**Hand-over note: visit to a robot rental firm**

The customer rents goods-to-person equipment to online shops for peak seasons. They need a low mobile robot that drives under a storage shelf, lifts it and carries it to a picker. Units go out to untrained crews, get knocked and pushed about, and come back for the next let.

- **Load:** 600 kg including the shelf, centre of gravity up to 1.2 m high and 100 mm off centre.
- **Shelf (given):** 1,000 x 1,000 mm, underside 280 mm above the floor. Pass under it with 20 mm of air; carry its feet at least 25 mm clear.
- **Codes (given):** one at the centre of each shelf's underside, others on the floor.
- **Size:** within 1,050 x 720 mm; turn on the spot inside 1,100 mm. Own mass at most 165 kg, for their van lifts.
- **Motion:** 1.8 m/s empty, 1.2 m/s laden, and from there a stop within 1.5 m. Lift in 4 s. Turn the shelf a quarter turn in 2.5 s, and hold its heading while the vehicle turns beneath it.
- **Floor:** dry sealed concrete. Joints across the aisles step by up to 8 mm and are crossed on the move.
- **Duty:** 8 hours' running a day on 48 V, docking to charge between jobs; 600,000 lifts in five years.
- **Safety:** ISO 3691-4, with people in the aisles. A stored or stopped unit must be lockable dead, and a stopped one pushable by hand.
- **Repair:** one technician with hand tools changes a drive wheel with its motor, or the battery, within an hour.
- **Volume and cost:** 2,000 a year, at a making cost under EUR 7,000.

We assemble and test in house. Our suppliers cover presswork, sheet and tube, welding, forging, all common casting, machining and gears, extrusion, plastics and rubber, coating, circuit boards and catalogue drives.

## Design

## What a tall shelf does to a low vehicle

The shelf weighs 5.9 kN and about 40 kg of the robot rises with it, so the lift pushes 6.3 kN. The codes claim the centre: one camera looks up and one down there, and no lift column can stand in the middle. I plan laden starts at 0.5 m/s².

## Three choices that set the layout

| Question | Options | Result |
|---|---|---|
| Grip, empty and laden | Sprung drive wheels | Lose: springs giving 880 N a tyre push 1.76 kN, more than the empty robot's 1.28 kN weight |
| | Bogie each side: drive wheel ahead, caster behind | Chosen: grip grows with load |
| Lift round an open centre | Four synchronised screws | Lose: four nuts and their drive, against the cost aim |
| | Knee links pushed level at the knee | Lose: 6.3 kN x 2 x 70/48.5 = 18 kN when the plate meets the shelf, 25 mm up |
| | One upright screw, knee links only as guide | Chosen: 6.3 kN |
| Covers | Thermoformed, trimmed | Lose: every opening is cut and every boss added |
| | Injection moulded | Chosen at 2,000 sets a year |

## Bogies that share the shelf

Each bogie turns on a 25 mm pin, 205 mm behind the drive axle and 115 mm ahead of its caster. The tyre therefore takes 115/320 = 36 % of the pin's load; with the wheel unit's own weight that makes about 240 N empty and 880 N laden.

The pins are also the rear tipping line. With the shelf 100 mm aft, it alone allows 9.81 x 105/1,130 = 0.9 m/s² before the front casters lift.

Rubber buffers end the swing at 2.3 degrees. An 8 mm step under both drive wheels needs 1.4 degrees of bogie and 0.3 of frame pitch.

## A screw in front, links to keep the top level

The 25 x 5 ball screw stands 180 mm ahead of centre. Two tiers of 85 mm links, with hinges 300 mm apart lengthwise, take the tilting moment. To be on the safe side I size them at the lowered, flattest angle, though the shelf bears only 25 mm higher, with the load 100 mm aft:

- Each corner takes (5.9 x 280 + 0.4 x 180)/600 = 2.9 kN up or down.
- Along a link that is 2.9 x 85/36, about 6.8 kN.
- The lower link's eye, its weakest section, sees about 39 MPa.
- The middle frame holds the knees against both tiers: 2 x 2.9 x 77/36 = 12.4 kN a side, about 52 MPa in its eyes.

A load 100 mm to one side tries to fold one side's knees. The two rear links of each tier are therefore one casting, a yoke, whose cross bar is sized for 5.9 x 100/270 x 77 = 168 N m.

Two rails stop lengthwise drift. The upper frame sits on a spherical bearing in line with the screw, so its tilt does not reach the nut. Both hard stops meet the nut, 2 mm beyond the 65 mm stroke. At the lower one the screw's foot would stand only 0.5 mm above the floor, so a pocket 2 mm deep lies under it; a hole would let dirt into the gears. The lower rail carriages sit 130 mm up, where the raised rails still fill them.

## Turning the shelf

A toothed slewing ring carries the top plate, and its gearmotor hangs at the rear. A 600 kg shelf, 1 m square, has about 100 kg m²; 150 N m gives 1.5 rad/s² and a quarter turn in 2.1 s. No cable enters the plate.

## Drives: needed against given

| Axis | Needed | Given |
|---|---|---|
| Wheel | 365 N to start and about 110 N rolling: 21 N m each; briefly 205/0.58 x 0.09 = 32 to swivel the casters | 2.4 x 14 x 0.95 = 32 N m rated, 70 peak; reducer 75 N m; its bearings 4 kN |
| Lift | 5.6 N m at the nut, 1.2 at the motor through 5:1 | 2.4 N m; spherical bearing 37 kN |
| Plate | 150 N m, so 25 at the pinion | Reducer 40 N m; motor 1.27 N m through 240:1 |

Wheels and lift use the same type of 750 W servo, which serves the cost aim and the spares shelf. All four motors have brakes.

## Materials and processes at 2,000 a year

| Pieces | Material, process | What it asks of the shape |
|---|---|---|
| Floor, caster bridges, lift base | S355, laser, bent where needed | Floor seats faced, and the screw's pocket milled, after welding |
| Girders, bumper rails, brackets | S235, laser, bent or rolled | Girders alike, so they serve either side |
| Rockers, lugs, links, yokes, pivot blocks, middle frame | Ductile iron, sand cast | Draft from the parting, stock on milled faces |
| Lift case, wheel hubs | Cast iron, sand cast | Risers on the heavy places |
| Upper frame | A356, sand cast, T6 | One 32 mm deep rib ties its lugs to the thrust pad |
| Top plate | 6061, laser | 11 kg; steel would weigh 32 |
| Lifting bracket, thrust arm | 6061, milled | Rail seats cut in one set-up |
| Hinge pins | 42CrMo4, turned, hardened, ground | Circlip groove |
| Hollow shaft, locking ring | C45, turned | Bearing seats ground in one setting |
| Gears | C45, hobbed | Teeth induction hardened |
| Shells, decks, panels | PC-ABS, moulded | 3 mm walls, draft |
| Tyres; bumpers | TPU moulded on the hub; EPDM | Grooves and pockets key the tyre |

Bought: motors, reducers, slewing ring, screw, rails, bearings, casters, battery, sensors and most electronics.

## Eyes, stops and wires

One safety scanner looks ahead through an open slot, 70 degrees to either side. A second would also guard the rear; I left it out for the cost aim. The robot therefore travels ahead only and backs to its dock at 0.1 m/s. A bought safety controller reads scanner, bumpers, stop buttons, wheel speeds and lift sensors, and cuts drive power.

A lockable isolator on the battery stands out through the rear panel and disconnects the cells. A button releases the wheel brakes while a stop button is latched.

Most cables between front and rear run in trunking outside the girders, the rest along the top of the left one. The plate motor's leads flex only between a clip on the upper frame and one on the lift base.

## Built from the floor up, mended from the outside

1. Weld and coat the frame, then fit front casters and buffers.
2. Build the screw module on the bench, then the linkage on its base; lower both in and bolt from above.
3. Fit the bogie lugs and slide the wheel units on to their pins.
4. Add electronics, slewing ring, bumpers, covers, battery and decks, then the plate.

A wheel unit slides off once both decks, the rear cover, wheel arch, rear deck post, rear bumper and the unit's caster are away. The battery slides out behind the removed rear cover. The decks come off under the lowered plate.

## Check against the brief

| Target | Verdict |
|---|---|
| 600 kg, 1.2 m high, 100 mm off centre | Missed at the front casters, the rest to be tested: they stay down at 0.5 m/s², but braking with the load forward puts about 2.5 kN on each, the limit of their 250 kg rating. They need a higher one, with room for the knock of a step; how much is to be worked out, and stronger casters may stand taller |
| 20 mm of air under the shelf | Met on a level floor: 255 mm high, 25 mm of air; missed, with about 16 mm, where an 8 mm joint runs just inside the shelf's edge, as the climbing robot's front then rises nearly 10 mm and the shelf above it only 1. To ask the buyer: do shelves stand that close to a joint? If so, the top must come down 5 mm, with openings in the floor under its motor and its screw, the screw's closed from below by a cap that keeps dirt from the gears, and the stroke grow to 70 mm, with rails and carriages to match |
| Feet 25 mm clear | Met: 40 mm on a level floor, less about 4 mm of estimated sag, and 65 - 25 - 4 - 8 = 28 mm while a foot passes over an 8 mm step, where a 60 mm stroke would miss by about 2; with the lower top 70 - 30 - 4 - 8, the same |
| Codes | Both cameras on the centre axis; reading to be tested |
| 1,050 x 720 mm; 1,100 mm circle | Met: 950 x 650 mm; 997 mm |
| 165 kg | Not shown until weighed: 130 kg specified, but a sum of the pieces comes nearer 149, only 16 under the limit |
| 1.8 and 1.2 m/s | Met: 2.0 m/s empty, 1.5 allowed laden |
| Stop in 1.5 m | To be tested; with the load forward I estimate 0.9 m/s², so 0.8 m plus reaction |
| Lift in 4 s | Met: 65 mm at 20 mm/s, 3.3 s; 70 mm would take 3.5 s |
| Quarter turn in 2.5 s; heading held | To be tested; 2.1 s worked out |
| 8 mm joints | The swing suffices, 1.7 of 2.3 degrees; crossing them laden is to be tested |
| 8 hours a day | To be tested; 1.15 kWh is 144 W over 8 h and electronics and brakes take up to 98, so it must dock between jobs |
| 600,000 lifts | Screw: (16.9/6.3)³ = 19 million turns, 740,000 lifts at the 26 turns of a 65 mm stroke, 690,000 at the 28 of 70 mm; bushes and the linkage's castings to be tested |
| ISO 3691-4 | Missed while people beside and behind have only the bumpers; to be assessed with the two scanners |
| Lockable dead, pushable | Lockable: met, as the battery is bought with a lockable isolator, whose knob has a 5 mm hole for the padlock. Pushable: missed with the isolator off or the battery flat, as the brakes need its current to let go. Both wheel brakes must get a hand release, worked from outside; whether the motors grow longer is to be worked out. The lift's cannot, 3 mm under the deck, and would then be a type of its own |
| One-hour repairs | To be tested |
| Knocks from untrained crews | Not shown; the 3 mm covers and the bumpers need impact tests |
| EUR 7,000 | Not costed; one screw, shared servos and handed-alike pieces serve it, a second scanner works against it |

A trade-off I accept:

- **Grip:** the tyres carry only a quarter of the laden weight. With the load forward they give about 240 N m to turn on the spot, against an estimated 205 to swivel the casters; both are to be measured with the stronger ones.

Two I cannot accept:

- **Steps from rest:** a laden robot standing against an 8 mm step cannot climb it, and a safety stop can leave it there. It must back off and take a run, which needs a scanner's view astern; the length of that run has to be worked out.
- **Bumpers:** they fold 10 mm at most, enough only at docking speed. Beside and behind the scanner's view they are the only guard, and a turning shelf's corners reach a person before they do. Two scanners at opposite corners must replace the middle one, see all round and stop wheels and plate; the casters fill those corners now, so the scanners' place has to be worked out, as have the shadows of the shelf's feet.

The model below doesn't have these changes yet. I hold back its release until scanners, front casters and brake release are in it, and the lower top with its 70 mm stroke if the joints call for it.

design.py (build123d, millimetres) builds the pieces and their assembly, and ends with product, the parts list, where each made piece names the folder of its shop programs. Its other words: bodies: what moves as one, the first standing still; joins: how the copies of a body hold; joints: a tree, each at 0 in the pose drawn; stops: copies that meet at the end of a range; loops: pins that close a linkage; couples: gears, screws, belts and cables; rolls: how it runs on the floor; cables: drawn only; order: each copy with the way it comes from, and how far; show: about six seconds of the product at work; along: threaded on before the wire is fixed; carries: the load of its use; yearly: how many are made in a year; spec: the ratings, loads, sizes and flows of such a product; drives: what moves each axis; tools: tool points with their payload; unit: two parts of one bought reducer or screw. Part 1 of 5:

FILE: design.py
"""Shelf-lifting warehouse robot, 600 kg: two driven wheels, a knee-link lift and a turning plate. x forward, y left, z up."""
import functools
import math

from build123d import *


# ---- Skin
HALF_L, HALF_W = 468, 318  # foot of the orange shells
CORNER_R, END_R = 150, 850
WALL, DRAFT, SEAM = 3, 1.5, 0.5
INSIDE_R, SHUT_OFF = WALL / 2, 3  # the mouldings' inside corners, and the lean of edges along which a mould parts
EDGE_BREAK = 0.4  # the chamfer on the cut edges of plate and floor
SHELL_Z, DECK_Z, SHOULDER_R = 54, 180, 18
RIM, LEDGE, LEDGE_X = 24, 68, 105  # the decks lie on a ledge inside the shells' rim
LEDGE_Z = DECK_Z - 2 * WALL
PANEL_HALF, PANEL_TOP, PANEL_BACK_Z, PANEL_GAP = 282, 135, 160, 0.3
TONGUE_TOP, TONGUE_TIP, TONGUE_Z = 116, 66, 96  # half widths of the tongue, and its lower edge
WINDOW_W, WINDOW_H, WINDOW_Z = 90, 40, 132
INSET_W, INSET_H, INSET_SEAT = 76, 28, 458  # the display and the charge block snap in here
PANEL_SCREWS = [(436, 85), (396, 238)]
STOP_Y, STOP_Z, STOP_SEAT, STOP_WELL = 190, 98, 432, 56  # the head stands in front of the panel, even when pressed
BUTTON_YS, BUTTON_Z, BUTTON_SEAT, BUTTON_HOLE = (-190, -160), 110, 430, 16.2
SCAN_HALF, SCAN_Z, SCAN_H = 150, 80, 20  # an open slot: nothing stands in the scanner's beam
ISOLATOR_Y, ISOLATOR_Z, ISOLATOR_SEAT, ISOLATOR_WELL, ISOLATOR_D = 106, 91, 440, 48, 36  # the battery's isolator stands out through the rear panel
LENS_X, LENS_Y, LENS_Z, LENS_TOP, LENS_DEEP = 175, 232, 55, 77, 17
LENS_SCREWS = [(205, 289), (405, 222)]
HUMP_Z, HUMP_HALF, HUMP_EDGE_R, HUMP_DRAFT = 214, 290, 12, 8
HUMP_REAR, HUMP_FRONT, HUMP_CORNER_R = 345, 342, 36
SCOOP_Z, SCOOP_R = 204, 1000
SIDE_SCREW, FRONT_SCREW, REAR_SCREW, REAR_POST = (122, 260), (365, 238), (356, 270), 140  # the decks' screws
SIDE_POST = 30  # the side screws sit high on posts, where a key reaches them under the lowered plate
NOSE_SCREW = (432, 0)
HATCH_X, HATCH_HALF = 419, 122  # the control board lifts out through this notch in the front ledge
ARCH_R, ARCH_BORE, ARCH_Y, ARCH_BACK = 119, 102, 325, 262
ARCH_SCREW = (84, 270)
BUMPER_Z, BUMPER_NOSE, BUMPER_PARTING, BUMPER_WALL, BUMPER_BEVEL = 24, 7, 44, 2.5, 60
FOLD, FOLD_RIBS, FOLD_RIB_T = 10, 28, 3  # the hollow behind the bumper's nose
STRIP_AT, STRIP_T, STRIP_Z, STRIP_H = 1.5, 3, 38.5, 9  # the switch strip lies in the bumper's nose
STRIP_LEAD, STRIP_LEAD_HOLES = (148, 41), (2.5, 5)  # x and z where its lead passes inward; the holes in bumper and rail
KERB_W, KERB_TOP, KERB_HALF, KERB_SIDE = 8, 59, 210, (122, 168)  # ribs on the bumper back the feet of panel and shell
ANTENNA_AT, ANTENNA_D, ANTENNA_H = (395, -110), 40, 45
PLATE_L, PLATE_W, PLATE_T, PLATE_Z = 850, 600, 10, 243
PLATE_CORNER_R, PLATE_END_R, PLATE_BORE = 150, 700, 270
POCKET_X, POCKET_L, POCKET_W, POCKET_DEEP, POCKET_R = -320, 78, 110, 4, 9
PAD_T, PAD_MARGIN, PAD_X, PAD_Y = 2, 18, 190, 75  # rubber pads grip the shelf
COVER_Z, COVER_T, COVER_WINDOW, COVER_SCREW_R, GLASS_T = 248, 2, 125, 112, 3
DISC_R, DISC_FLAT_R, DISC_Y, DISC_RISE, DISC_WALL, DISC_SCREW_R = 86, 70, 315.5, 8, 2.5, 55
REFLECTOR_R, REFLECTOR_L, REFLECTOR_W, REFLECTOR_ANGLE = 58, 46, 20, 225

# ---- Chassis
CLEAR = {3: 3.4, 4: 4.5, 5: 5.5, 6: 6.6, 8: 9}  # ISO 273 clearance holes
PITCH = {3: 0.5, 4: 0.7, 5: 0.8, 6: 1, 8: 1.25}
LEAD, ROOT_R = 0.5, 2  # chamfer at the mouth of a bore; least radius in a casting's corners
DOWEL_TIGHT, DOWEL_EASY, BIG_DOWEL_TIGHT, BIG_DOWEL_EASY, SEAT_DOWEL_TIGHT = 5.98, 6.03, 7.98, 8.02, 11.97
SHEET, FLOOR_T, FLOOR_TOP, FLOOR_INSET, FLOOR_EYE = 4, 6, 30, 10, 70
FLOOR_Z = FLOOR_TOP - FLOOR_T
FLOOR_SEAT = FLOOR_TOP - 0.5  # the seats of the lift and of the rocker lugs are faced after welding
RAIL_AT, RAIL_T, RAIL_TOP, RAIL_X = -12, 3, 48, 110  # the bumper rail's outer face, from the plan
RAIL_FOOT, RAIL_FOOT_HOLE, RAIL_FOOT_XS, RAIL_FOOT_ANGLE = (21, 20, 3), 13, (125, 280), 11.5  # its feet stand on the straights, and on the bowed end
GIRDER_Y, GIRDER_X, GIRDER_LIP, GIRDER_TAB = 191, 250, 220, (75, 140, 279)
BUFFER_TAB, MOTOR_WINDOW = (24, 252), 53
CABLE_HOLE, CABLE_HOLE_D = (88, 120), 44
BAY_X, BAY_Z, BAY_HOLES, COMPUTER_DEEP, SAFETY_DEEP = 195, 100, (42, 48), 44, 32  # the computer and the safety controller hang outside the girders' front ends
DRIVE_X, DRIVE_Z, DRIVE_HOLES, DRIVE_DEEP, PLUG_H = -188, 138, (54, 20), 30, 12  # the servo drives hang outside their rear ends
CASTER_X, CASTER_Y, CASTER_H, CASTER_D, CASTER_TRAIL, CASTER_HOLES, CASTER_WELL = 320, 210, 98, 75, 18, (30, 28), 127
BRIDGE_T, BRIDGE_W, BRIDGE_BEND = 6, 80, 14
SPEAKER_AT, SPEAKER_HOLES, SOUND_HOLE_R, SOUND_HOLE_D = (385, -95), 21, 14, 7
CONVERTER_AT, CONVERTER_SIZE, CONVERTER_HOLES = (380, 96), (84, 38, 54), (47, 12)  # it stands behind the scanner's outermost beam
CONVERTER_PLUG_X, CONVERTER_PLUG_H = 28, 6
PLUG_SIZE, PLUG_NOSE, SOCKET_L, SOCKET_WALL = (20, 26), 18, 26, 2  # width and height of the two big plugs
BATTERY_MOUTH, COVER_MOUTH, COVER_SOCKET_HOLES = (35, 30), (-246, 210), (33, 45)
BATTERY_X, BATTERY_SIZE, BATTERY_HOLES, ISOLATOR_NECK = -345, (158, 290, 138), (86, 134), 11
BATTERY_SOCKETS, BATTERY_SOCKET_Z = {"charge": (60, 1), "wake": (35, 1), "data": (60, -1)}, 122  # how far ahead of its middle, and on which side
FUSE_AT, CONTACTOR_AT, SWITCHGEAR_HOLES = (-222, 72), (-222, 150), 27
TRAY_X, TRAY_W, TRAY_HALF, TRAY_Z, TRAY_T, TRAY_FOOT = 380, 70, 126, 117, 3, 22
BOARD_SIZE, BOARD_HOLES, BOARD_T, BOARD_LIFT = (70, 210), [(x, y) for x in (-30, 30) for y in (-100, 0, 100)], 1.6, 8
DUCT_L, DUCT_W, DUCT_H, DUCT_Z = 130, 25, 25, 143
CLIP_W, CLIP_T, CLIP_REACH, CLIP_POST, LOW_CLIP_POST = 10, 1.2, 5.5, 60, 30  # P-clips: the screw stands CLIP_REACH beside the leads
EDGE_PLUG_AT, EDGE_PLUG_SIZE, EDGE_PLUG_HOLE = (-STRIP_LEAD[0], 272), (12, 24, 15), -12
LASER_X, LASER_SIZE, LASER_HEAD_D, LASER_PLUG, LASER_HOLES = 396, (102, 106, 80), 86, (9, 30, 18), (22, 60)  # the plug: depth, half width, height of its leads
CAMERA_Z, CAMERA_SPAN, CAMERA_W, CAMERA_T, CAMERA_FOOT, CAMERA_EARS = 103, 46, 62, 3, 22, 23
LIGHT_D, LIGHT_BORE, LIGHT_LIFT, LIGHT_SOCKET = 60, 20, 33, 24
CAMERA_L, WELL_D, WELL_WALL, HOOD_SIZE, HOOD_GAP = 37, 80, 4, (22, 12, 3), 2  # the floor window lies close under the lens, and a foam hood shuts the lamp out between them
WELL_TOP = CAMERA_Z - CAMERA_T - CAMERA_L - HOOD_GAP - GLASS_T

# ---- Wheel units: lengths along the axle count outward from ROCKER_Y
WHEEL_R, TYRE_W, TYRE_T, TRACK, WHEEL_RATIO = 90, 50, 7, 580, 14
HUB_WEB, HUB_RIM, HUB_BORE, HUB_SCREW_R, HUB_PAD_R = (292, 302), 6, 30, 29, 64
TYRE_GROOVE, TYRE_PEGS = (17, 4, 2), (12, 8, 5)  # what keys the tyre to the rim: place, width, depth; count, diameter, depth
ROCKER_Y, ROCKER_T, ROCKER_PARTING, ROCKER_RING_R, ROCKER_BORE, ROCKER_SCREW_R = 236, 16, 4, 56, 82, 48.5
# Each rocker is a bogie with a drive wheel and a rear castor; its pivot is the chassis' rear tipping line, and hands 36 % of its load to the wheel.
# With 600 kg 1.2 m up the front castors stay down to 2.1 m/s2, and to 1.2 m/s2 with the load 100 aft. The swing takes a 10 mm step in the floor.
ROCKER_ARM, ROCKER_Z, ROCKER_SWING, BOSS_R = 205, 70, 2.3, 20
BEAM_Z, BEAM_TOP, CASTER_PAD = 55, 100, 10
BUFFER_X, BUFFER_R, BUFFER_L = 80, 10, 15  # one buffer stands under the rocker's nose, one hangs over its ring
LUG_Y, LUG_T, LUG_HALF, LUG_TOP, LUG_FOOT_T, LUG_HOLES_X = 200, 28, 25, 107, 10, 35
LUG_EAR_HALF, LUG_EAR_T = 38, 16
STUB_D, STUB_TIGHT, STUB_HEAD, STUB_GROOVE, STUB_FREE, STUB_WASHER = 25, 0.04, (30, 3), (23.9, 1.3), 56, 2  # the rocker's pin; groove to DIN 471
ROCKER_BUSH_D, ROCKER_BUSH_L = 28, 15
STRUT_X, STRUT_Z, STRUT_D, STRUT_THREAD = -178, 96, 16, 20  # between the lugs; with the floor it takes the wheels' overhang
REDUCER_BACK = -26
MOTOR_750 = dict(square=80, length=126, spigot=70, circle=90, screw=6, shaft=19, reach=35)
MOTOR_400 = dict(square=60, length=110, spigot=50, circle=70, screw=5, shaft=14, reach=30)

# ---- Lift linkage
STROKE, OVERRUN = 65, 2
PIVOT_X, PIVOT_Y, KNEE_Z, LINK_RISE, LINK_L = 150, 135, 152, 36, 85
LINK_ANGLE = math.degrees(math.asin(LINK_RISE / LINK_L))
KNEE_BACK = LINK_L * math.cos(math.radians(LINK_ANGLE))
PIN_D, PIN_PLAY, PIN_HEAD, PIN_GROOVE = 20, 0.04, (24, 3), (19, 1.3)  # groove to DIN 471
BUSH_D, BUSH_FLANGE, EYE_R, EYE_W, CHEEK, END_PLAY, STOCK = 23, 1.5, 16, 20, 10, 0.2, 1.5
BUSH_ROOT, BUSH_LEAD = 1.5, 1.7  # the radius under a wrapped bush's flange, and the chamfer that clears it, to ISO 3547
LINK_WAIST, YOKE_WAIST = 11, 14
LOWER_GAP = EYE_W + 2 * (BUSH_FLANGE + END_PLAY)
LOWER_W = LOWER_GAP + 2 * CHEEK
UPPER_GAP = LOWER_W + 2 * (BUSH_FLANGE + END_PLAY)
UPPER_W = UPPER_GAP + 2 * CHEEK
BOSS_ENDS = [LUG_Y + LUG_T - ROCKER_Y + y for y in (BUSH_FLANGE + END_PLAY, STUB_FREE - BUSH_FLANGE - END_PLAY)]
BASE_T = 10
BASE_TOP = FLOOR_SEAT + BASE_T
BASE_SLOT, BASE_RELIEF = 11, (-184, 40)  # the second dowel stands in a slot; the rear edge is set back round the plate motor
BLOCK_H, BLOCK_HOLES, FOOT_T, SPOT_D = KNEE_Z - LINK_RISE - BASE_TOP, 31, 11, 15
BLOCK_DOWEL_X, BLOCK_DOWEL_IN = 14, 10  # two dowels under each block clock it and take its link's thrust
FRAME_Z, FRAME_T, FRAME_PAD, THRUST_PAD, FRAME_EYE = 218, 12, 14, 18, 150
FRAME_RIB, SIDE_RIB, CROSS_RIB, NOSE_RIB = 32, (118, 140), (174, 196), (208, 226)  # one deep rib ties the four lugs to the thrust pad: its depth, and where its faces lie
FRAME_ROOT_R, LUG_CUT = 3, (-30, 17, 13)  # the lugs' sides are milled from, to and this wide, with that radius left at the root

# ---- Lift module: its heights are those above the floor
SCREW_X, SCREW_D, SCREW_LEAD, JOURNAL_D, JOURNAL_L, SCREW_FLOAT = 180, 25, 5, 16, 17, 0.5
LIFT_MODULE, LIFT_TEETH, LIFT_PINION_TEETH, LIFT_BACKLASH = 1.5, 120, 24, 0.1
LIFT_CENTRES = LIFT_MODULE * (LIFT_TEETH + LIFT_PINION_TEETH) / 2
GEAR_Z, GEAR_HUB, GEAR_FACE, GEAR_BORE, GEAR_HUB_D, GEAR_HOLES = 41, 6, 12, 45, 66, (24, 60, 8)
PINION_Z, PINION_FACE, PINION_H, PINION_HUB_D, PINION_SCREW_Z = 45, 15, 23.5, 32, 19.5
SHAFT_Z, SHAFT_TOP, SHAFT_HEAD_D, SHAFT_BORE, SHAFT_GROOVE = 36, 148, 72, 32, (42.5, 1.85)
LOW_BEARING, LOW_BEARING_Z = (50, 80, 20, 15.5), 71  # ISO 355 32010
TOP_BEARING, TOP_BEARING_Z = (60, 95, 23, 17.5), 101  # ISO 355 32012
LOW_SEAT, TOP_SEAT, LOW_HOUSING, TOP_HOUSING = 50.02, 60.04, 79.96, 94.96  # m6, p6 and P7; packed with grease
CAGE_ROOM = (86, 4)  # the 32012's shoulder bore, and the free depth for its cage
LOCK_D, LOCK_H, LOCK_PITCH, SPANNER_HOLE = 65, 11, 1.5, (3.5, 5)
KEY_RISE = {5: 2.3, 6: 2.8}  # DIN 6885 keyways in hubs, by width
NUT_D, NUT_L, NUT_FLANGE, NUT_CIRCLE, NUT_THREAD = 40, 41, 10, 51, 12  # DIN 69051
SCREW_FOOT = SHAFT_TOP - NUT_L - STROKE - OVERRUN
SCREW_WELL = (40, 2)  # a pocket in the floor's seat, across and deep, clears the collar at the lower hard stop
COLLAR_D, COLLAR_H, COLLAR_THREAD = 31, 8, 16
CASE_R, CASE_WALL, CASE_ROOM, CASE_ROOF, CASE_PAD, CASE_NOSE, TOWER_R, TOWER_TOP, CASE_NECK = 100, 5, 62, 69, 72, 46, 55, 136, 74
GUIDE_X, GUIDE_HALF, GUIDE_Y, GUIDE_H, WALL_TOP, WALL_GRIP, WALL_RIB = 114, 92, 74, 24, 188, 7, (45, 54)
# Two short carriages a rail: at the wheels' peak torque the upper ones bear 1.8 kN each, of 9.4 kN static.
CARRIAGE_ZS, CARRIAGE_L, CARRIAGE_HOLES = (130, 181), 40, [(13, 0), (-13, 0)]
GUIDE_W, GUIDE_RAIL_H, GUIDE_SINK = 15, 12.5, 5.3  # low size 15 rail
BRACKET_Z, BRACKET_TOP, BRACKET_T, BRACKET_LAND, RAIL_HOLES = 74, 203, 12, 2, (63, 123, 183)
BRACKET_HALF, LEG_Y, LEG_Z, LEG_R = 84, 62, 43, 6  # its two legs carry the rails down beside the gear case
BRACKET_X = GUIDE_X - GUIDE_H  # the face that carries the rails
ARM_Z, ARM_TOP, ARM_HALF, ARM_END, ARM_THREAD, CROSS_PIN_Z = 168, 195, 25, 204, 15, 176
ARM_BOSS_D, ARM_BOSS_BORE, ARM_BOSS_Z = 36, 27, SHAFT_TOP + NUT_FLANGE + OVERRUN  # the boss meets the nut's flange inside its screws: the lower hard stop, in line with the thrust
SEAT_BORE, SEAT_D, SEAT_H, SEAT_WASHERS, SEAT_SPHERE = 12, 35, 13, (9, 9.3), (19, 6)  # ISO 12240-3 spherical thrust bearing; the sphere's radius, and its centre above the top
SEAT_Z = FRAME_Z - THRUST_PAD - SEAT_H
KEEPER_X, KEEPER_L, KEEPER_PLAY = 125, 16, 1  # a shoulder screw keeps the frame on that bearing and lets it tilt
SENSOR_X, SENSOR_Y, SENSOR_ZS, POST_T = 62, 48, (BRACKET_Z + OVERRUN, BRACKET_Z + STROKE - OVERRUN), 3  # the sensors stand 1 off the bracket's back

# ---- Plate drive
SLEW_MODULE, RING_TEETH, SLEW_TEETH, SLEW_BACKLASH, SLEW_RATIO = 3, 126, 21, 0.12, 40
SLEW_X = -SLEW_MODULE * (RING_TEETH + SLEW_TEETH) / 2
RING_BORE_R, RING_RACE_R, RING_H, TEETH_Z, TEETH_FACE, RING_SEAT = 134, 160, 20, 225, 13, 8.5  # teeth, pinion screw and guard end 5 under the plate, which sags when laden
SLEW_HUB_Z, SLEW_HUB_D, SLEW_BORE, SLEW_WASHER_Z, SLEW_WELL_D, SLEW_REDUCER_L = 209, 34, 16, 233, 24, 58
SLEW_SEAT = FRAME_Z - FRAME_PAD
RING_DOWEL_ANGLE, RING_DOWEL_DEEP, RING_SLOT = 45, 10, 8  # the inner ring's second dowel stands in a slot
GUARD_R, GUARD_TAIL_R, GUARD_H, GUARD_WALL, GUARD_SLOT = 204, 66, 20, 2.5, (6, 4.8)  # its screws stand in radial slots, ISO 273 coarse in width
HOME_AT, HOME_MARK = (-84, -152), (12, 3.5)
HANGER_Y, HANGER_W, HANGER_T, HANGER_Z, HANGER_FLANGES = -41, 30, 3, 53, (-60, -80)  # the hanger carries the plate motor's leads up and down with it

BASE = (Align.CENTER, Align.CENTER, Align.MIN)
HANG = (Align.CENTER, Align.CENTER, Align.MAX)
SIDES = (1, -1)


# ---------------------------------------------------------------- sketches and solids that pieces share

def ring_of(radius, count, start=0):
    return [(radius * math.cos(a), radius * math.sin(a)) for a in (math.radians(start + 360 * k / count) for k in range(count))]


def both_sides(points):
    return [(x, s * y) for x, y in points for s in SIDES]


def corners(x, y):
    return both_sides([(x, y), (-x, y)])


def shifted(points, x=0, y=0):
    return [(u + x, v + y) for u, v in points]


def outline(points):
    """A face through corners (u, v) or (u, v, radius)."""
    with BuildSketch(mode=Mode.PRIVATE) as sketch:
        with BuildLine():
            Polyline(*[p[:2] for p in points], close=True)
        make_face()
        for u, v, radius in (p for p in points if len(p) == 3):
            fillet(sketch.vertices().sort_by_distance((u, v, 0))[0], radius)
    return sketch.face()


def oblong(u0, u1, v0, v1, radius=0):
    return outline([(u, v, radius) if radius else (u, v) for u, v in ((u0, v0), (u1, v0), (u1, v1), (u0, v1))])


def symmetric(points):
    return outline(points + [(-p[0], *p[1:]) for p in reversed(points)])


def radial_slots(points, length, width):
    """Slots that point at the axis, so that the diameter of their circle is free."""
    with BuildSketch(mode=Mode.PRIVATE) as sketch:
        for x, y in points:
            with Locations((x, y)):
                SlotOverall(length, width, rotation=math.degrees(math.atan2(y, x)))
    return sketch.faces()


def plan(offset=0, half_l=HALF_L, half_w=HALF_W, corner=CORNER_R, end=END_R):
    """The body seen from above, grown by offset: straight sides, round corners and bowed ends."""
    turn = math.asin((half_w - corner) / (end - corner))
    cx, cy, r = half_l - end + (end - corner) * math.cos(turn), half_w - corner, corner + offset
    tx, ty = cx + r * math.cos(turn), cy + r * math.sin(turn)
    with BuildSketch(mode=Mode.PRIVATE) as sketch:
        with BuildLine():
            for s in SIDES:
                Line((-s * cx, -s * (cy + r)), (s * cx, -s * (cy + r)))
                RadiusArc((s * cx, -s * (cy + r)), (s * tx, -s * ty), -r)
                RadiusArc((s * tx, -s * ty), (s * tx, s * ty), -end - offset)
                RadiusArc((s * tx, s * ty), (s * cx, s * (cy + r)), -r)
        make_face()
    return sketch.face()


def prism(face, start, end, plane=Plane.XY, draft=0, edge=0):
    """The face drawn from start to end along the plane's normal, leaning in by draft, its far edge rounded."""
    way = plane.z_dir * math.copysign(1, end - start)
    placed = plane.offset(start) * face
    with BuildPart(mode=Mode.PRIVATE) as solid:
        extrude(placed if placed.normal_at().dot(way) > 0 else -placed, amount=abs(end - start), taper=draft)
        if edge:
            fillet(solid.faces().sort_by(Axis((0, 0, 0), way))[-1].edges(), edge)
    return solid.part


def block(x0, x1, y0, y1, z0, z1):
    return Solid.make_box(abs(x1 - x0), abs(y1 - y0), abs(z1 - z0), Plane((min(x0, x1), min(y0, y1), min(z0, z1))))


def turned(points):
    """A solid of revolution about z through corners (r, z) or (r, z, radius)."""
    with BuildPart(mode=Mode.PRIVATE) as solid:
        revolve(Plane.XZ * outline(points), Axis.Z)
    return solid.part


def rods(points, d, start, end, plane=Plane.XY, draft=0):
    """Cylinders of diameter d at start, along the plane's normal; with draft they narrow toward end."""
    way, length = plane.z_dir * math.copysign(1, end - start), abs(end - start)
    seats = [Plane(plane.from_local_coords((u, v, start)), plane.x_dir, way) for u, v in points]
    if draft:
        return [Solid.make_cone(d / 2, d / 2 - length * math.tan(math.radians(draft)), length, seat) for seat in seats]
    return [Solid.make_cylinder(d / 2, length, seat) for seat in seats]


def sinks(points, size, face, through, head=None):
    """Clearance holes for ISO 10642 screws, countersunk at face and drilled to through."""
    head, hole = head or 2.24 * size, CLEAR[size]
    cone_end = face + math.copysign((head - hole) / 2, through - face)
    tool = turned([(0, face), (head / 2, face), (hole / 2, cone_end), (hole / 2, through), (0, through)])
    return [Pos(u, v) * tool for u, v in points]


AXIS = [(0, 0)]
ALONG_X = Plane.YZ  # points are (y, z), lengths run along x
ALONG_Y = Plane.ZX  # points are (z, x), lengths run along y

PLATE_SCREWS, RING_SCREWS, RING_DOWELS = ring_of(173, 8, 22.5), ring_of(146, 8, 22.5), ring_of(146, 2, RING_DOWEL_ANGLE)
GUARD_SCREWS, COVER_SCREWS = corners(150, 100), ring_of(COVER_SCREW_R, 4)
DISC_SCREWS, HUB_SCREWS, ROCKER_SCREWS = ring_of(DISC_SCREW_R, 3, 60), ring_of(HUB_SCREW_R, 6, 30), ring_of(ROCKER_SCREW_R, 6, 30)
CASE_SCREWS, CASE_DOWELS = both_sides([(64, 91), (-40, 103)]), [(0, 106), (0, -106)]
NUT_HOLES = [p for k, p in enumerate(ring_of(NUT_CIRCLE / 2, 8)) if k % 4 != 2]
SPANNER_HOLES = ring_of(28.7, 4)
ARM_SCREWS = shifted(corners(16, 7), 0, (ARM_Z + ARM_TOP) / 2)
BLOCK_SCREWS, BLOCK_DOWELS = ([(x + s * reach, y) for x, y in corners(PIVOT_X, PIVOT_Y) for s in SIDES] for reach in (BLOCK_HOLES, BLOCK_DOWEL_X))
BASE_SCREWS = both_sides([(20, 56)]) + [(x, math.copysign(176, y)) for x, y in BLOCK_SCREWS]  # a driver passes through the upper frame's eye, or beside its edge
BASE_DOWELS = [(PIVOT_X, 168), (-PIVOT_X, 168)]
LUG_SCREWS, LUG_DOWELS = ([(s * LUG_HOLES_X, y) for s in SIDES] for y in (28, 9))
LUG_FLOOR_SCREWS, LUG_FLOOR_DOWELS = (both_sides(shifted(points, -ROCKER_ARM, LUG_Y)) for points in (LUG_SCREWS, LUG_DOWELS))
BUFFERS, TOP_BUFFERS = (both_sides([(x, ROCKER_Y + ROCKER_PARTING)]) for x in (BUFFER_X, 0))
REAR_POSTS = corners(*REAR_SCREW)[2:]
CONVERTER_SCREWS = shifted(corners(*CONVERTER_HOLES), *CONVERTER_AT)
COVER_SOCKET_SCREWS = shifted([(x, 0) for x in COVER_SOCKET_HOLES], *COVER_MOUTH)
WEB_THREADS = [(z + v - FLOOR_TOP, s * x + u) for x, z, holes in ((BAY_X, BAY_Z, BAY_HOLES), (DRIVE_X, DRIVE_Z, DRIVE_HOLES)) for u, v in corners(*holes) for s in SIDES]
FLANGE_THREADS = [(s * x, y) for x, y in (ARCH_SCREW, SIDE_SCREW, *COVER_SOCKET_SCREWS) for s in SIDES]
CAMERA_SCREWS = corners(CAMERA_SPAN + CAMERA_FOOT - 7, 20)
POST_SCREWS = [(SENSOR_X - 21, SENSOR_Y + v) for v in (-6, 6)]
TRAY_SCREWS = shifted(corners(22, TRAY_HALF + TRAY_FOOT - 8), TRAY_X)
LASER_SCREWS, BATTERY_SCREWS = shifted(corners(*LASER_HOLES), LASER_X), shifted(corners(*BATTERY_HOLES), BATTERY_X)
SWITCHGEAR_SCREWS = [(x, y + s * SWITCHGEAR_HOLES) for x, y in (FUSE_AT, CONTACTOR_AT) for s in SIDES]
SPEAKER_SCREWS = shifted(corners(SPEAKER_HOLES, SPEAKER_HOLES), *SPEAKER_AT)
SOUND_HOLES = shifted(AXIS + ring_of(SOUND_HOLE_R, 6), *SPEAKER_AT)
EDGE_PLUG_SCREWS = shifted([EDGE_PLUG_AT], EDGE_PLUG_HOLE)
HANGER_SCREWS = [(SLEW_X + s * 7, HANGER_Y - 11) for s in SIDES]
RAIL_FEET = [foot for s in SIDES for foot in (*[Pos(x, s * (HALF_W + RAIL_AT - RAIL_T), FLOOR_TOP) * Rot(0, 0, s * 90) for x in RAIL_FOOT_XS],
                                              Pos(HALF_L - END_R, 0, FLOOR_TOP) * Rot(0, 0, s * RAIL_FOOT_ANGLE) * Pos(END_R + RAIL_AT - RAIL_T, 0))]
RAIL_FOOT_SCREWS = [(s * p.X, s * p.Y) for s in SIDES for p in ((foot * Pos(-RAIL_FOOT_HOLE, 0)).position for foot in RAIL_FEET)]


def clip_at(screw, along, up):
    """A P-clip's seat, at its screw: the leads run along its x, on its +y side."""
    return Plane(screw, along, up).location


# The harness' clips: the bundle's diameter, the body that carries them, and their seats.
CLIPS = {
    "girder top": (13, "chassis", [clip_at((x, 214, LEDGE_Z), (-1, 0, 0), (0, 0, 1)) for x in (125, 60, -5)]),
    "lift motor": (11, "chassis", [clip_at((-COVER_SOCKET_SCREWS[1][0], COVER_MOUTH[1], LEDGE_Z), (-1, 0, 0), (0, 0, 1))]),
    "hanger": (10, "upper frame", [clip_at((SLEW_X + 2.5, -72, HANGER_Z), (0, -1, 0), (0, 0, -1))]),
    "plate motor": (10, "chassis", [clip_at((-145, -171, BASE_TOP + LOW_CLIP_POST), (-1, 0, 0), (0, 0, 1))]),
    "crossing": (10, "chassis", [clip_at((-110, y, BASE_TOP), (0, -1, 0), (0, 0, 1)) for y in (45, -45)]),
    "sensor leads": (8, "chassis", [clip_at((70, 118, FLOOR_SEAT + CLIP_POST), (0, 1, 0), (0, 0, 1))]),
    "camera leads": (8, "chassis", [clip_at((51, -118, FLOOR_SEAT + CLIP_POST), (0, -1, 0), (0, 0, 1))]),
    "home, moving": (3, "upper frame", [clip_at((-30, -151, FRAME_Z - FRAME_T), (1, 0, 0), (0, 0, -1))]),
    "home, fixed": (3, "chassis", [clip_at((-30, -GIRDER_Y, 151), (-1, 0, 0), (0, 1, 0))]),
    "rear edge": (3, "chassis", [clip_at((-115, GIRDER_Y + SHEET, 80), (0, 0, -1), (0, 1, 0))]),
}


def clip_screws(*uses):
    return [seat.position for use in uses for seat in CLIPS[use][2]]


def clip_holes(*uses):
    return [(p.X, p.Y) for p in clip_screws(*uses)]


CLIP_POSTS = clip_holes("sensor leads", "camera leads")
WEB_THREADS += [(p.Z - FLOOR_TOP, math.copysign(1, p.Y) * p.X) for p in clip_screws("home, fixed", "rear edge")]
FLANGE_THREADS += clip_holes("girder top")


def motor_holes(motor):
    return ring_of(motor["circle"] / 2, 4, 45)


def folded(points, t, radius=None):
    """The section of a sheet that lies t thick to the left of a line with square bends, of inside radius t unless one is given."""
    radius = radius or t
    ways = [(Vector(b) - Vector(a)).normalized() for a, b in zip(points, points[1:])]
    near, far = [], []
    for point, before, after in zip(points, [None, *ways], [*ways, None]):
        across = sum((Vector(-w.Y, w.X) for w in (before, after) if w is not None), Vector()) * t
        radii = ((), ()) if before is None or after is None else ((radius + t,), (radius,)) if before.cross(after).Z > 0 else ((radius,), (radius + t,))
        near.append((*point, *radii[0]))
        far.append((point[0] + across.X, point[1] + across.Y, *radii[1]))
    return outline(near + far[::-1])


def hat(half, height, foot, t):
    """A top-hat section standing on v = 0, half wide and height high outside."""
    return folded([(-half - foot, 0), (t - half, 0), (t - half, height - t), (half - t, height - t), (half - t, 0), (half + foot, 0)], t)


def parted(face, below, parting, above, plane=Plane.XY, draft=1.5):
    """A cast form that narrows both ways from its parting."""
    return [prism(face, parting, end, plane, draft) for end in (below, above)]


def toothed(module, teeth, backlash):
    """The face of a 20 degree involute gear, a tooth on +x."""
    pitch_r, alpha = module * teeth / 2, math.radians(20)
    base_r, root_r, tip_r = pitch_r * math.cos(alpha), pitch_r - 1.25 * module, pitch_r + module
    involute = lambda r: math.tan(a := math.acos(min(base_r / r, 1))) - a
    half = lambda r: (math.pi * module / 2 - backlash) / (2 * pitch_r) + involute(pitch_r) - involute(r)
    at = lambda r, k, side: (r * math.cos(a := 2 * math.pi * k / teeth + side * half(r)), r * math.sin(a))
    foot_r, edges = max(base_r, root_r), []
    flank = (foot_r, (foot_r + tip_r) / 2, tip_r)
    for k in range(teeth):
        if foot_r > root_r:
            edges += [Edge.make_line(at(root_r, k, side), at(foot_r, k, side)) for side in SIDES]
        edges += [Edge.make_three_point_arc(*[at(r, k, side) for r in flank]) for side in SIDES]
        edges += [Edge.make_line(at(tip_r, k, -1), at(tip_r, k, 1)), Edge.make_line(at(root_r, k, 1), at(root_r, k + 1, -1))]
    return Face(Wire(edges))


def keyseat(width, length, floor, z):
    """A closed DIN 6885 keyway on the +x side of a shaft along z."""
    with BuildPart(mode=Mode.PRIVATE) as seat:
        with BuildSketch(ALONG_X.offset(floor)), Locations((0, z)):
            SlotOverall(length, width, rotation=90)
        extrude(amount=width)
    return seat.part


def keyway(bore, width, length):
    return block(0, bore / 2 + KEY_RISE[width], -width / 2, width / 2, 0, length)


def blind_threads(points, size, face, depth):
    """Tapped holes down from a face, drilled a pitch and a half deeper than their thread."""
    return rods(points, size, face, face - depth) + rods(points, size - PITCH[size], face, face - depth - 1.5 * PITCH[size])


def bores(points, d, start, end, plane=Plane.XY, leads=(LEAD, LEAD)):
    """Through bores with a lead-in at their start and, unless its size is 0, at their end."""
    r, way, (first, last) = d / 2, math.copysign(1, end - start), leads
    far = [(r, end - way * last), (r + last, end)] if last else [(r, end)]
    tool = turned([(0, start), (r + first, start), (r, start + way * first), *far, (0, end)])
    return [plane.location * Pos(u, v) * tool for u, v in points]


# ---------------------------------------------------------------- skin; the rear pieces are built facing +x and turned about

@functools.cache
def hull(offset=0, foot=SHELL_Z):
    """The body's outer form, or a surface that lies offset from it."""
    lean = (SHELL_Z - foot) * math.tan(math.radians(DRAFT))
    return prism(plan(offset + lean), foot, DECK_Z + offset, draft=DRAFT, edge=SHOULDER_R + offset)


@functools.cache
def shell_form():
    """The outside of both shells, with the recess that takes the decks."""
    with BuildPart() as form:
        add(hull())
        add(prism(plan(-RIM), DECK_Z + 1, DECK_Z - WALL, draft=3), mode=Mode.SUBTRACT)
    return form.part


def splay(length):
    """How far an edge of that length leans where a mould parts along it."""
    return length * math.tan(math.radians(SHUT_OFF))


def shell_notches(front):
    """The openings for the wheels, the end panel and the light strips; all widen downward."""
    foot, far, r = SHELL_Z - 5, HALF_L + 50, ARCH_R - WALL - 1  # the arch covers the edge of the wheel's notch
    (u, v), = shifted(ring_of(r, 1, SHUT_OFF), 0, WHEEL_R)
    with BuildSketch(mode=Mode.PRIVATE) as wheel:
        with BuildLine():
            ThreePointArc((-u, v), (0, WHEEL_R + r), (u, v))
            Polyline((u, v), (u + splay(v - foot), foot), (-u - splay(v - foot), foot), (-u, v))
        make_face()
    mouth = symmetric([(TONGUE_TIP, TONGUE_Z, 12), (TONGUE_TOP, PANEL_TOP, 20), (PANEL_HALF - 20, PANEL_TOP), (PANEL_HALF - 20, foot)])
    centre = plan().edges().filter_by(GeomType.CIRCLE).group_by(Axis.Y)[-1].sort_by(Axis.X)[-1].arc_center
    turn = math.degrees(math.asin((PANEL_HALF - centre.Y) / CORNER_R))
    end = outline([(-120, foot), (-120, PANEL_TOP), (0, PANEL_TOP, 10), (splay(PANEL_TOP - foot), foot)])
    corner = Pos(centre) * Rot(0, 0, turn) * prism(end, CORNER_R / 2, far, ALONG_X)  # the mouth's ends stand square to the wall
    x, z = LENS_X - SEAM, LENS_TOP + SEAM
    lights = [outline([(x - splay(z - foot), foot), (far, foot), (far, z), (x, z, 6)])] if front else []
    return [prism(mouth, 330, far, ALONG_X), corner, corner.mirror(Plane.XZ), *[prism(face, -400, 400, Plane.XZ) for face in (wheel.face(), *lights)]]


def shell(front):
    with BuildPart() as part:
        add(shell_form())
        with BuildPart(mode=Mode.SUBTRACT):
            add(hull(-WALL, SHELL_Z - 5))
            add(prism(plan(WALL - RIM), DECK_Z, LEDGE_Z, draft=3), mode=Mode.SUBTRACT)
        add(prism(plan(-LEDGE), LEDGE_Z - 1, DECK_Z), mode=Mode.SUBTRACT)
        add(block(-HALF_L - 9, 0, -400, 400, 0, 200), mode=Mode.SUBTRACT)
        add(prism(oblong(-50, LEDGE_X, RIM - HALF_W - 4, HALF_W - RIM + 4), LEDGE_Z - 1, DECK_Z + 1, draft=3), mode=Mode.SUBTRACT)
        for notch in shell_notches(front):
            add(notch, mode=Mode.SUBTRACT)
        add(shell_window(), mode=Mode.SUBTRACT)
        if front:
            add(prism(oblong(TRAY_X - 9, HATCH_X, -HATCH_HALF, HATCH_HALF, 6), LEDGE_Z - 1, DECK_Z), mode=Mode.SUBTRACT)
            add(rods([NOSE_SCREW], 9, LEDGE_Z, LEDGE_Z - 8, draft=1))
            add(rods([NOSE_SCREW], 3.4, LEDGE_Z - 8, DECK_Z, draft=0.6), mode=Mode.SUBTRACT)
        else:
            add(rods(both_sides([REAR_SCREW]), 11, LEDGE_Z, FLOOR_TOP + REAR_POST, draft=1))
        for point, d in ((SIDE_SCREW, 5), (FRONT_SCREW if front else REAR_SCREW, CLEAR[6])):
            add(rods(both_sides([point]), d, FLOOR_TOP + REAR_POST, DECK_Z, draft=0.6), mode=Mode.SUBTRACT)
        add(rods(both_sides(PANEL_SCREWS), 9, LEDGE_Z, PANEL_BACK_Z, draft=1))
        add(rods(both_sides(PANEL_SCREWS), 3.4, PANEL_BACK_Z, LEDGE_Z, draft=0.6), mode=Mode.SUBTRACT)
    return part.part


def shell_window(reach=480):
    """The window in the tongue; it widens outward for its slide."""
    inner = HALF_L - 12
    grow = (reach - inner) * math.tan(math.radians(2))
    w, h = WINDOW_W / 2 + grow, WINDOW_H / 2 + grow
    return prism(oblong(-w, w, WINDOW_Z - h, WINDOW_Z + h, 8 + grow), reach, inner, ALONG_X, draft=2)


def make_front_shell():
    return shell(True)


def make_rear_shell():
    return shell(False)


def panel_wells(front, offset=0):
    """The sunk seats of the stop button, the isolator, the push buttons and the unit in the window."""
    lean, reach = 6, 470
    grow = lambda seat: offset + (reach - seat) * math.tan(math.radians(lean))
    r, rim = 14 + grow(BUTTON_SEAT), 4 + INSIDE_R + grow(INSET_SEAT)
    w, h = INSET_W / 2 + rim, INSET_H / 2 + rim
    with BuildPart(mode=Mode.PRIVATE) as wells:
        add(rods([(STOP_Y, STOP_Z)], STOP_WELL + 2 * grow(STOP_SEAT), reach, STOP_SEAT - offset, ALONG_X, lean))
        if not front:
            add(rods([(-ISOLATOR_Y, ISOLATOR_Z)], ISOLATOR_WELL + 2 * grow(ISOLATOR_SEAT), reach, ISOLATOR_SEAT - offset, ALONG_X, lean))
        add(prism(oblong(min(BUTTON_YS) - r, max(BUTTON_YS) + r, BUTTON_Z - r, BUTTON_Z + r, r - 2), reach, BUTTON_SEAT - offset, ALONG_X, lean))
        add(prism(oblong(-w, w, WINDOW_Z - h, WINDOW_Z + h, 6 + grow(INSET_SEAT)), reach, INSET_SEAT - offset, ALONG_X, lean))
    return [well.fillet(INSIDE_R + offset, well.faces().sort_by(Axis.X)[0].edges()) for well in wells.solids()]


def panel_form(front, depth=0):
    """All that lies behind an end panel's face, or behind a surface that deep in it."""
    with BuildPart() as form:
        add(hull(-WALL - PANEL_GAP - depth, 0))
        add(panel_wells(front, depth), mode=Mode.SUBTRACT)
        if depth:
            fillet(form.edges(Select.NEW), INSIDE_R)
    return form.part


def panel(front):
    edge = PANEL_HALF + 6
    foot = [(edge, LENS_TOP + 1), (LENS_Y - 1, LENS_TOP + 1), (LENS_Y - 1, SHELL_Z)] if front else [(edge, SHELL_Z)]
    with BuildPart() as part:
        add(panel_form(front))
        with BuildPart(mode=Mode.SUBTRACT) as hollow:
            add(panel_form(front, WALL))
            for x, y in both_sides(PANEL_SCREWS):  # slotted tabs under the shell's bosses
                add(prism(oblong(y - 9, y + 9, PANEL_BACK_Z - WALL - 0.4, PANEL_BACK_Z + 0.4), x + 40, x - 7, ALONG_X, 0.57), mode=Mode.SUBTRACT)
                fillet(hollow.edges(Select.NEW), INSIDE_R / 2)
        add(prism(symmetric([(edge, PANEL_BACK_Z + 3), *foot]), 330, 480, ALONG_X), mode=Mode.INTERSECT)
        for x, y in both_sides(PANEL_SCREWS):
            add(prism(outline([(x - 8, y - 2.6), (x + 2.3, y - 2.3, 2), (x + 2.3, y + 2.3, 2), (x - 8, y + 2.6)]), 150, 165), mode=Mode.SUBTRACT)
        holes = [(STOP_Y, STOP_Z), *[(y, BUTTON_Z) for y in BUTTON_YS]]  # the rear push buttons are the main switch and the brake release
        add(rods(holes, BUTTON_HOLE, 410, 440, ALONG_X), mode=Mode.SUBTRACT)  # 16 mm holes to IEC 60947-5-1
        add(prism(oblong(-INSET_W / 2, INSET_W / 2, WINDOW_Z - INSET_H / 2, WINDOW_Z + INSET_H / 2, 2), 440, 480, ALONG_X), mode=Mode.SUBTRACT)
        if front:
            add(prism(oblong(-SCAN_HALF, SCAN_HALF, SCAN_Z - SCAN_H / 2, SCAN_Z + SCAN_H / 2, 6), 420, 480, ALONG_X), mode=Mode.SUBTRACT)
        else:
            add(rods([(-ISOLATOR_Y, ISOLATOR_Z)], ISOLATOR_D + 4, ISOLATOR_SEAT - 9, ISOLATOR_SEAT + 1, ALONG_X), mode=Mode.SUBTRACT)
    return part.part


def make_front_panel():
    return panel(True)


def make_rear_panel():
    return panel(False)


def hump_plan(front, inset):
    w, back = HUMP_HALF - inset, -80
    if not front:
        return outline([(back, -w, 20), (HUMP_REAR - inset, -w, HUMP_CORNER_R - inset), (HUMP_REAR - inset, w, HUMP_CORNER_R - inset), (back, w, 20)])
    half = [(back, HUMP_HALF, 20), (140, HUMP_HALF, 200), (HUMP_FRONT, 135, 170)]
    with BuildSketch(mode=Mode.PRIVATE) as sketch:
        add(outline([(x, -y, r) for x, y, r in half] + half[::-1]))
        if inset:
            offset(amount=-inset)
    return sketch.face()


@functools.cache
def deck_form(front, inset=0):
    """A deck's hump on its brim, or all that lies that deep under them, with the wells of the side screws."""
    foot = DECK_Z - WALL - 1
    with BuildPart() as form:
        add(prism(hump_plan(front, inset), foot, HUMP_Z - inset, draft=HUMP_DRAFT, edge=HUMP_EDGE_R - inset))
        if front:
            add(rods([(0, SCOOP_Z + SCOOP_R)], 2 * (SCOOP_R + inset), -100, 400, ALONG_X), mode=Mode.SUBTRACT)
            fillet(form.edges(Select.NEW), INSIDE_R + WALL - inset)
        add(block(-500, 500, -400, 400, foot - 1, DECK_Z - inset) if inset else deck_brim())
        fillet(form.edges(Select.NEW).group_by(Axis.Z, tol_digits=2)[-1], INSIDE_R + inset)
        add(rods(both_sides([SIDE_SCREW]), 12 + 2 * inset, HUMP_Z + 1, DECK_Z + SIDE_POST - inset, draft=2), mode=Mode.SUBTRACT)
        fillet(form.edges(Select.NEW) if inset else form.edges(Select.LAST).group_by(Axis.Z)[0], INSIDE_R)
    return form.part


def deck_brim():
    return prism(plan(-RIM - SEAM), DECK_Z - WALL, DECK_Z, draft=2)


def deck(front):
    links, reach = (208, 238) if front else (202, 268)
    with BuildPart() as part:
        add(deck_form(front))
        add(deck_form(front, WALL), mode=Mode.SUBTRACT)
        add([block(-500, SEAM / 2, -400, 400, 0, 300), block(0, 500, -400, 400, 0, DECK_Z - WALL)], mode=Mode.SUBTRACT)
        half = [(-9, 178), (links, 178, 16), (links, 82, 10), (reach, 82, 20)]  # the lift rises through this
        add(prism(outline([(p[0], -p[1], *p[2:]) for p in half] + half[::-1]), 170, 220), mode=Mode.SUBTRACT)
        for s in SIDES:
            add(rods([(WHEEL_R, 0)], 2 * (ARCH_BORE + WALL + 2), s * 255, s * 330, ALONG_Y), mode=Mode.SUBTRACT)
            add(block(0, 84, s * (HUMP_HALF + 0.5), s * 330, 170, 190), mode=Mode.SUBTRACT)
        for point, size in ((SIDE_SCREW, 4), (FRONT_SCREW if front else REAR_SCREW, 5)):
            add(rods(both_sides([point]), CLEAR[size], 170, HUMP_Z), mode=Mode.SUBTRACT)
        if front:
            add(rods([ANTENNA_AT], 12.2, 170, 190) + rods([NOSE_SCREW], CLEAR[4], 170, 190), mode=Mode.SUBTRACT)
    return part.part


def make_front_deck():
    return deck(True)


def make_rear_deck():
    return deck(False)


ARCH_SECTION = [(ARCH_BORE - 0.6, ARCH_BACK), (ARCH_BORE, ARCH_Y - 4), (ARCH_BORE + 5, ARCH_Y, 3), (ARCH_R - 0.6, ARCH_Y, 5), (ARCH_R, HUMP_HALF + 1), (ARCH_R - 2.6, HUMP_HALF + 1),
                (ARCH_R - 3.4, ARCH_Y - WALL, 2), (ARCH_BORE + 6, ARCH_Y - WALL), (ARCH_BORE + 3, ARCH_Y - 5.5), (ARCH_BORE + 1.8, ARCH_BACK)]


def about_axle(points):
    return Pos(0, 0, WHEEL_R) * Rot(-90, 0, 0) * turned(points)


def arch_foot():
    """All below the arch; its foot clears the bumper and falls inward."""
    top = SHELL_Z + 1.5
    return prism(outline([(250, -50), (330, -50), (330, top), (250, top - splay(80))]), -200, 200, ALONG_X)

def arch_relief():
    """The shells' side and shoulder, grown by a seam; from the shoulder it rises inward."""
    side = lambda z: HALF_W + SEAM - (z - SHELL_Z) * math.tan(math.radians(DRAFT))
    top = DECK_Z + SEAM - splay(SHOULDER_R)
    return prism(outline([(250, 0), (side(0), 0), (side(top), top, SHOULDER_R + SEAM), (250, top + splay(side(top) - 250))]), -200, 200, ALONG_X)


def arch_slot(s):
    """The slots open away from each other, so that the two screws lock the arch every way."""
    x, y = ARCH_SCREW
    return outline([(s * (x + 9), y - 2.5), (s * (x + 9), y + 2.5), (s * (x - 2.4), y + 2.25, 2), (s * (x - 2.4), y - 2.25, 2)])


def make_wheel_arch():
    """A trim ring that runs inward as the wheel's tunnel; built on the left side."""
    r0, r1, face = ARCH_BORE, ARCH_R, ARCH_Y
    x, y = ARCH_SCREW
    with BuildPart() as part:
        add(about_axle(ARCH_SECTION))
        with BuildPart():  # ribs in line with the tabs
            add(prism(oblong(LEDGE_Z - 0.3, LEDGE_Z + WALL + 0.4, -100, 100), face - WALL + 1, 295, ALONG_Y, 0.57))
            add(about_axle([(r0 + 2, 290), (r1 - 2, 290), (r1 - 2, face - 2.5), (r0 + 2, face - 2.5)]), mode=Mode.INTERSECT)
        with BuildPart(mode=Mode.SUBTRACT):  # the outer lip follows the shells' shoulder
            add(arch_relief())
            add(rods([(WHEEL_R, 0)], r0 + r1, 0, 400, ALONG_Y), mode=Mode.SUBTRACT)
        add(arch_foot(), mode=Mode.SUBTRACT)
        with BuildPart():  # slotted tabs on the girder
            for s in SIDES:
                add(prism(oblong(LEDGE_Z, LEDGE_Z + WALL + 0.1, s * 40, s * (x + 8)), y + 10, ARCH_BACK, ALONG_Y, 0.57))
                add(prism(arch_slot(s), 170, 180), mode=Mode.SUBTRACT)
            add(rods([(WHEEL_R, 0)], 2 * r0 + 1, 0, 400, ALONG_Y), mode=Mode.SUBTRACT)
    return part.part


def front_line(start):
    """The front half of the plan, from x = start on the right side to the same on the left."""
    turn = math.asin((HALF_W - CORNER_R) / (END_R - CORNER_R))
    cx, cy = HALF_L - END_R + (END_R - CORNER_R) * math.cos(turn), HALF_W - CORNER_R
    tx, ty = cx + CORNER_R * math.cos(turn), cy + CORNER_R * math.sin(turn)
    with BuildLine(mode=Mode.PRIVATE) as path:
        Line((start, -HALF_W), (cx, -HALF_W))
        RadiusArc((cx, -HALF_W), (tx, -ty), -CORNER_R)
        RadiusArc((tx, -ty), (tx, ty), -END_R)
        RadiusArc((tx, ty), (cx, HALF_W), -CORNER_R)
        Line((cx, HALF_W), (start, HALF_W))
    return path.wire()


def band(section, start=0):
    """A section (offset from the plan, z) led round the front half of the plan."""
    with BuildPart(mode=Mode.PRIVATE) as solid:
        sweep(Plane((start, -HALF_W, 0), (0, -1, 0), (-1, 0, 0)) * outline(section), front_line(start))
    return solid.part


def kerb(face, within):
    """A rib on the bumper behind a cover's inner face"""
    foot, front = SHELL_Z - 1, -face - SEAM
    with BuildPart(mode=Mode.PRIVATE) as rib:
        add(band([(front, foot), (front - 0.4, KERB_TOP, 1), (front - KERB_W + 0.4, KERB_TOP, 1), (front - KERB_W, foot)], 100))
        add(prism(within, foot - 1, KERB_TOP + 1, draft=3), mode=Mode.INTERSECT)
    return rib.part


def bumper_form():
    top, nose, back = SHELL_Z - SEAM, BUMPER_NOSE, RAIL_AT - RAIL_T - 4
    section = [(RAIL_AT, BUMPER_Z), (0, BUMPER_Z, 1), (1, 30), (STRIP_AT, 37), (nose, 39, 3), (nose, 48, 3), (1, top, 3), (back + 1.4, top), (back + 0.4, top - 1), (back, BUMPER_PARTING), (back + 0.4, 35), (RAIL_AT, 35)]
    wheel_gap = symmetric([(76, 20), (92, BUMPER_PARTING), (94, 60)])
    with BuildPart() as part:
        add(band(section, 60))
        add([kerb(2 * WALL + PANEL_GAP, oblong(300, 500, -KERB_HALF, KERB_HALF)), kerb(WALL, oblong(*KERB_SIDE, -350, 350))])
        add(prism(wheel_gap, -400, 400, Plane.XZ), mode=Mode.SUBTRACT)
        add([prism(wheel_gap, s * (HALF_W + SEAM), s * (HALF_W + nose + 1), Plane.XZ, -BUMPER_BEVEL) for s in SIDES], mode=Mode.SUBTRACT)  # the nose runs out toward the wheel
    return part.part


def strip_section(foot):
    return [(STRIP_AT, foot), (STRIP_AT + STRIP_T, foot), (STRIP_AT + STRIP_T, STRIP_Z + STRIP_H), (STRIP_AT, STRIP_Z + STRIP_H)]


def strip_lead_holes(d):
    """One at either end, so that bumper and rail serve front and rear."""
    return [hole for s in SIDES for hole in rods([STRIP_LEAD[::-1]], d, s * (HALF_W - 25), s * (HALF_W + STRIP_AT + 1), ALONG_Y)]


def make_bumper():
    """A hollow rubber edge that hangs on the rail. Ribs back its nose until the strip in it has switched; then they buckle."""
    web, roof, rail, line = RAIL_AT + FOLD, SHELL_Z - SEAM - BUMPER_WALL, RAIL_AT - RAIL_T, front_line(RAIL_X + 5)
    hollow = [(rail, 20), (rail, RAIL_TOP), (RAIL_AT, RAIL_TOP), (RAIL_AT + 1, roof), (web - 1.5, roof), (web - 0.5, roof - 1), (web, 20)]
    rib = prism(oblong(-FOLD_RIB_T / 2 - 0.2, FOLD_RIB_T / 2 + 0.2, 0, -RAIL_AT - 0.2), RAIL_TOP + 4, FLOOR_TOP + 1, draft=1)
    stations = [k / (FOLD_RIBS - 1) for k in range(FOLD_RIBS)]
    with BuildPart() as part:
        add(bumper_form())
        with BuildPart(mode=Mode.SUBTRACT):
            add(band(hollow, 50))
            add([Plane(line @ u, line % u, (0, 0, 1)).location * rib for u in stations], mode=Mode.SUBTRACT)
        add(band(strip_section(36), RAIL_X), mode=Mode.SUBTRACT)
        add(strip_lead_holes(STRIP_LEAD_HOLES[0]), mode=Mode.SUBTRACT)
    return part.part


def make_left_lens():
    """An opal channel: its outer wall is the light strip, its inner wall carries the LED tape."""
    floor, back = LENS_Z + 2.5, -LENS_DEEP
    with BuildPart() as part:
        add(band([(0.8, LENS_Z), (0.3, LENS_TOP, 1), (-2.2, LENS_TOP), (-2.5, floor, 1), (back + 2.6, floor, 1), (back + 2.4, LENS_TOP - 4), (back + 0.2, LENS_TOP - 4), (back, LENS_Z)], 100))
        add(prism(oblong(LENS_X - 20, 500, LENS_Y, 400), LENS_Z, 90, draft=1), mode=Mode.INTERSECT)
        add(prism(outline([(LENS_X - SEAM, 50), (490, 50), (490, LENS_TOP + 0.1), (LENS_X + SEAM, LENS_TOP + 0.1, 6)]), -400, 400, Plane.XZ), mode=Mode.INTERSECT)
        with BuildPart():
            (x0, y0), (x1, y1) = LENS_SCREWS
            add(prism(oblong(x0 - 8, x0 + 8, y0 - 8, y0 + 30, 5), LENS_Z, floor))
            add(prism(oblong(x1 - 8, x1 + 8, y1 - 8, y1 + 50, 5), LENS_Z, floor))
            add(prism(plan(back + 1), 0, 90), mode=Mode.INTERSECT)
        add(rods(LENS_SCREWS, CLEAR[4], 50, 60), mode=Mode.SUBTRACT)
    return part.part


def make_right_lens():
    with BuildPart() as part:
        add(make_left_lens())
        mirror(about=Plane.XZ, mode=Mode.REPLACE)
    return part.part


def plate_plan(offset=0):
    return plan(offset, PLATE_L / 2, PLATE_W / 2, PLATE_CORNER_R, PLATE_END_R)


def pocket_plan():
    return oblong(POCKET_X - POCKET_L / 2, POCKET_X + POCKET_L / 2, -POCKET_W / 2, POCKET_W / 2, POCKET_R)


def make_plate():
    with BuildPart() as part:
        extrude(plate_plan(), PLATE_T, dir=(0, 0, 1))
        Hole(PLATE_BORE / 2)
        add(prism(pocket_plan(), PLATE_T - POCKET_DEEP, PLATE_T), mode=Mode.SUBTRACT)
        levels = part.edges().group_by(Axis.Z)
        chamfer(levels[0] + levels[-1], EDGE_BREAK)
        add(sinks(PLATE_SCREWS, 8, PLATE_T, 0), mode=Mode.SUBTRACT)
    return part.part


def make_pad():
    with BuildPart() as part:
        with BuildSketch() as sketch:
            add(plate_plan(-PAD_MARGIN))
            add(oblong(PAD_X, 500, PAD_Y, 400), mode=Mode.INTERSECT)
            fillet([v for v in sketch.vertices() if min(v.X - PAD_X, v.Y - PAD_Y) < 0.01], 15)
        extrude(amount=PAD_T)
    return part.part


def make_centre_cover():
    with BuildPart() as part:
        with BuildSketch():
            Circle(PLATE_BORE / 2 - 3)
            RectangleRounded(COVER_WINDOW, COVER_WINDOW, 8, mode=Mode.SUBTRACT)
            with PolarLocations(COVER_SCREW_R, 4):
                Circle(CLEAR[4] / 2, mode=Mode.SUBTRACT)
        extrude(amount=COVER_T)
    return part.part


def make_top_window():
    with BuildPart() as part:
        with BuildSketch():
            RectangleRounded(COVER_WINDOW + 25, COVER_WINDOW + 25, 10)
        extrude(amount=GLASS_T)
    return part.part


def guard_plan(inset=0):
    """Round the toothed ring, with a tail round the pinion."""
    big, small = GUARD_R - inset, GUARD_TAIL_R - inset
    lean = math.asin((GUARD_R - GUARD_TAIL_R) / -SLEW_X)
    u, v = -math.sin(lean), math.cos(lean)
    with BuildSketch(mode=Mode.PRIVATE) as sketch:
        with BuildLine():
            ThreePointArc((big * u, -big * v), (big, 0), (big * u, big * v))
            Line((big * u, big * v), (SLEW_X + small * u, small * v))
            ThreePointArc((SLEW_X + small * u, small * v), (SLEW_X - small, 0), (SLEW_X + small * u, -small * v))
            Line((SLEW_X + small * u, -small * v), (big * u, -big * v))
        make_face()
    return sketch.face()


def guard_form():
    return prism(guard_plan(), GUARD_H, 0, draft=2, edge=3.5)


def make_ring_guard():
    with BuildPart() as part:
        add(guard_form())
        add(prism(guard_plan(GUARD_WALL), GUARD_H, GUARD_WALL, draft=2, edge=1.2), mode=Mode.SUBTRACT)
        add(rods(AXIS, 2 * RING_RACE_R + 2, -1, 5), mode=Mode.SUBTRACT)
        add(prism(oblong(SLEW_X - 34, -120, -34, 34, 6), -1, 5), mode=Mode.SUBTRACT)
        add(rods([HOME_AT], 14, -1, 5) + [prism(slot, -1, 5) for slot in radial_slots(GUARD_SCREWS, *GUARD_SLOT)], mode=Mode.SUBTRACT)
    return part.part


def disc_form(inset=0):
    """The wheel disc's face, or a surface that deep in it; z = 0 is its rim."""
    with BuildPart() as form:
        add(turned([(0, -inset), (DISC_R - inset, -inset), (DISC_R - 0.3 - inset, 3.5 - 0.75 * inset, DISC_WALL / 2), (DISC_FLAT_R - inset / 6, DISC_RISE - inset, 20), (0, DISC_RISE - inset)]))
    return form.part


def reflector_plan(grow=0):
    return oblong(REFLECTOR_R - REFLECTOR_L / 2 - grow, REFLECTOR_R + REFLECTOR_L / 2 + grow, -REFLECTOR_W / 2 - grow, REFLECTOR_W / 2 + grow, REFLECTOR_W / 2 - 0.5 + grow)
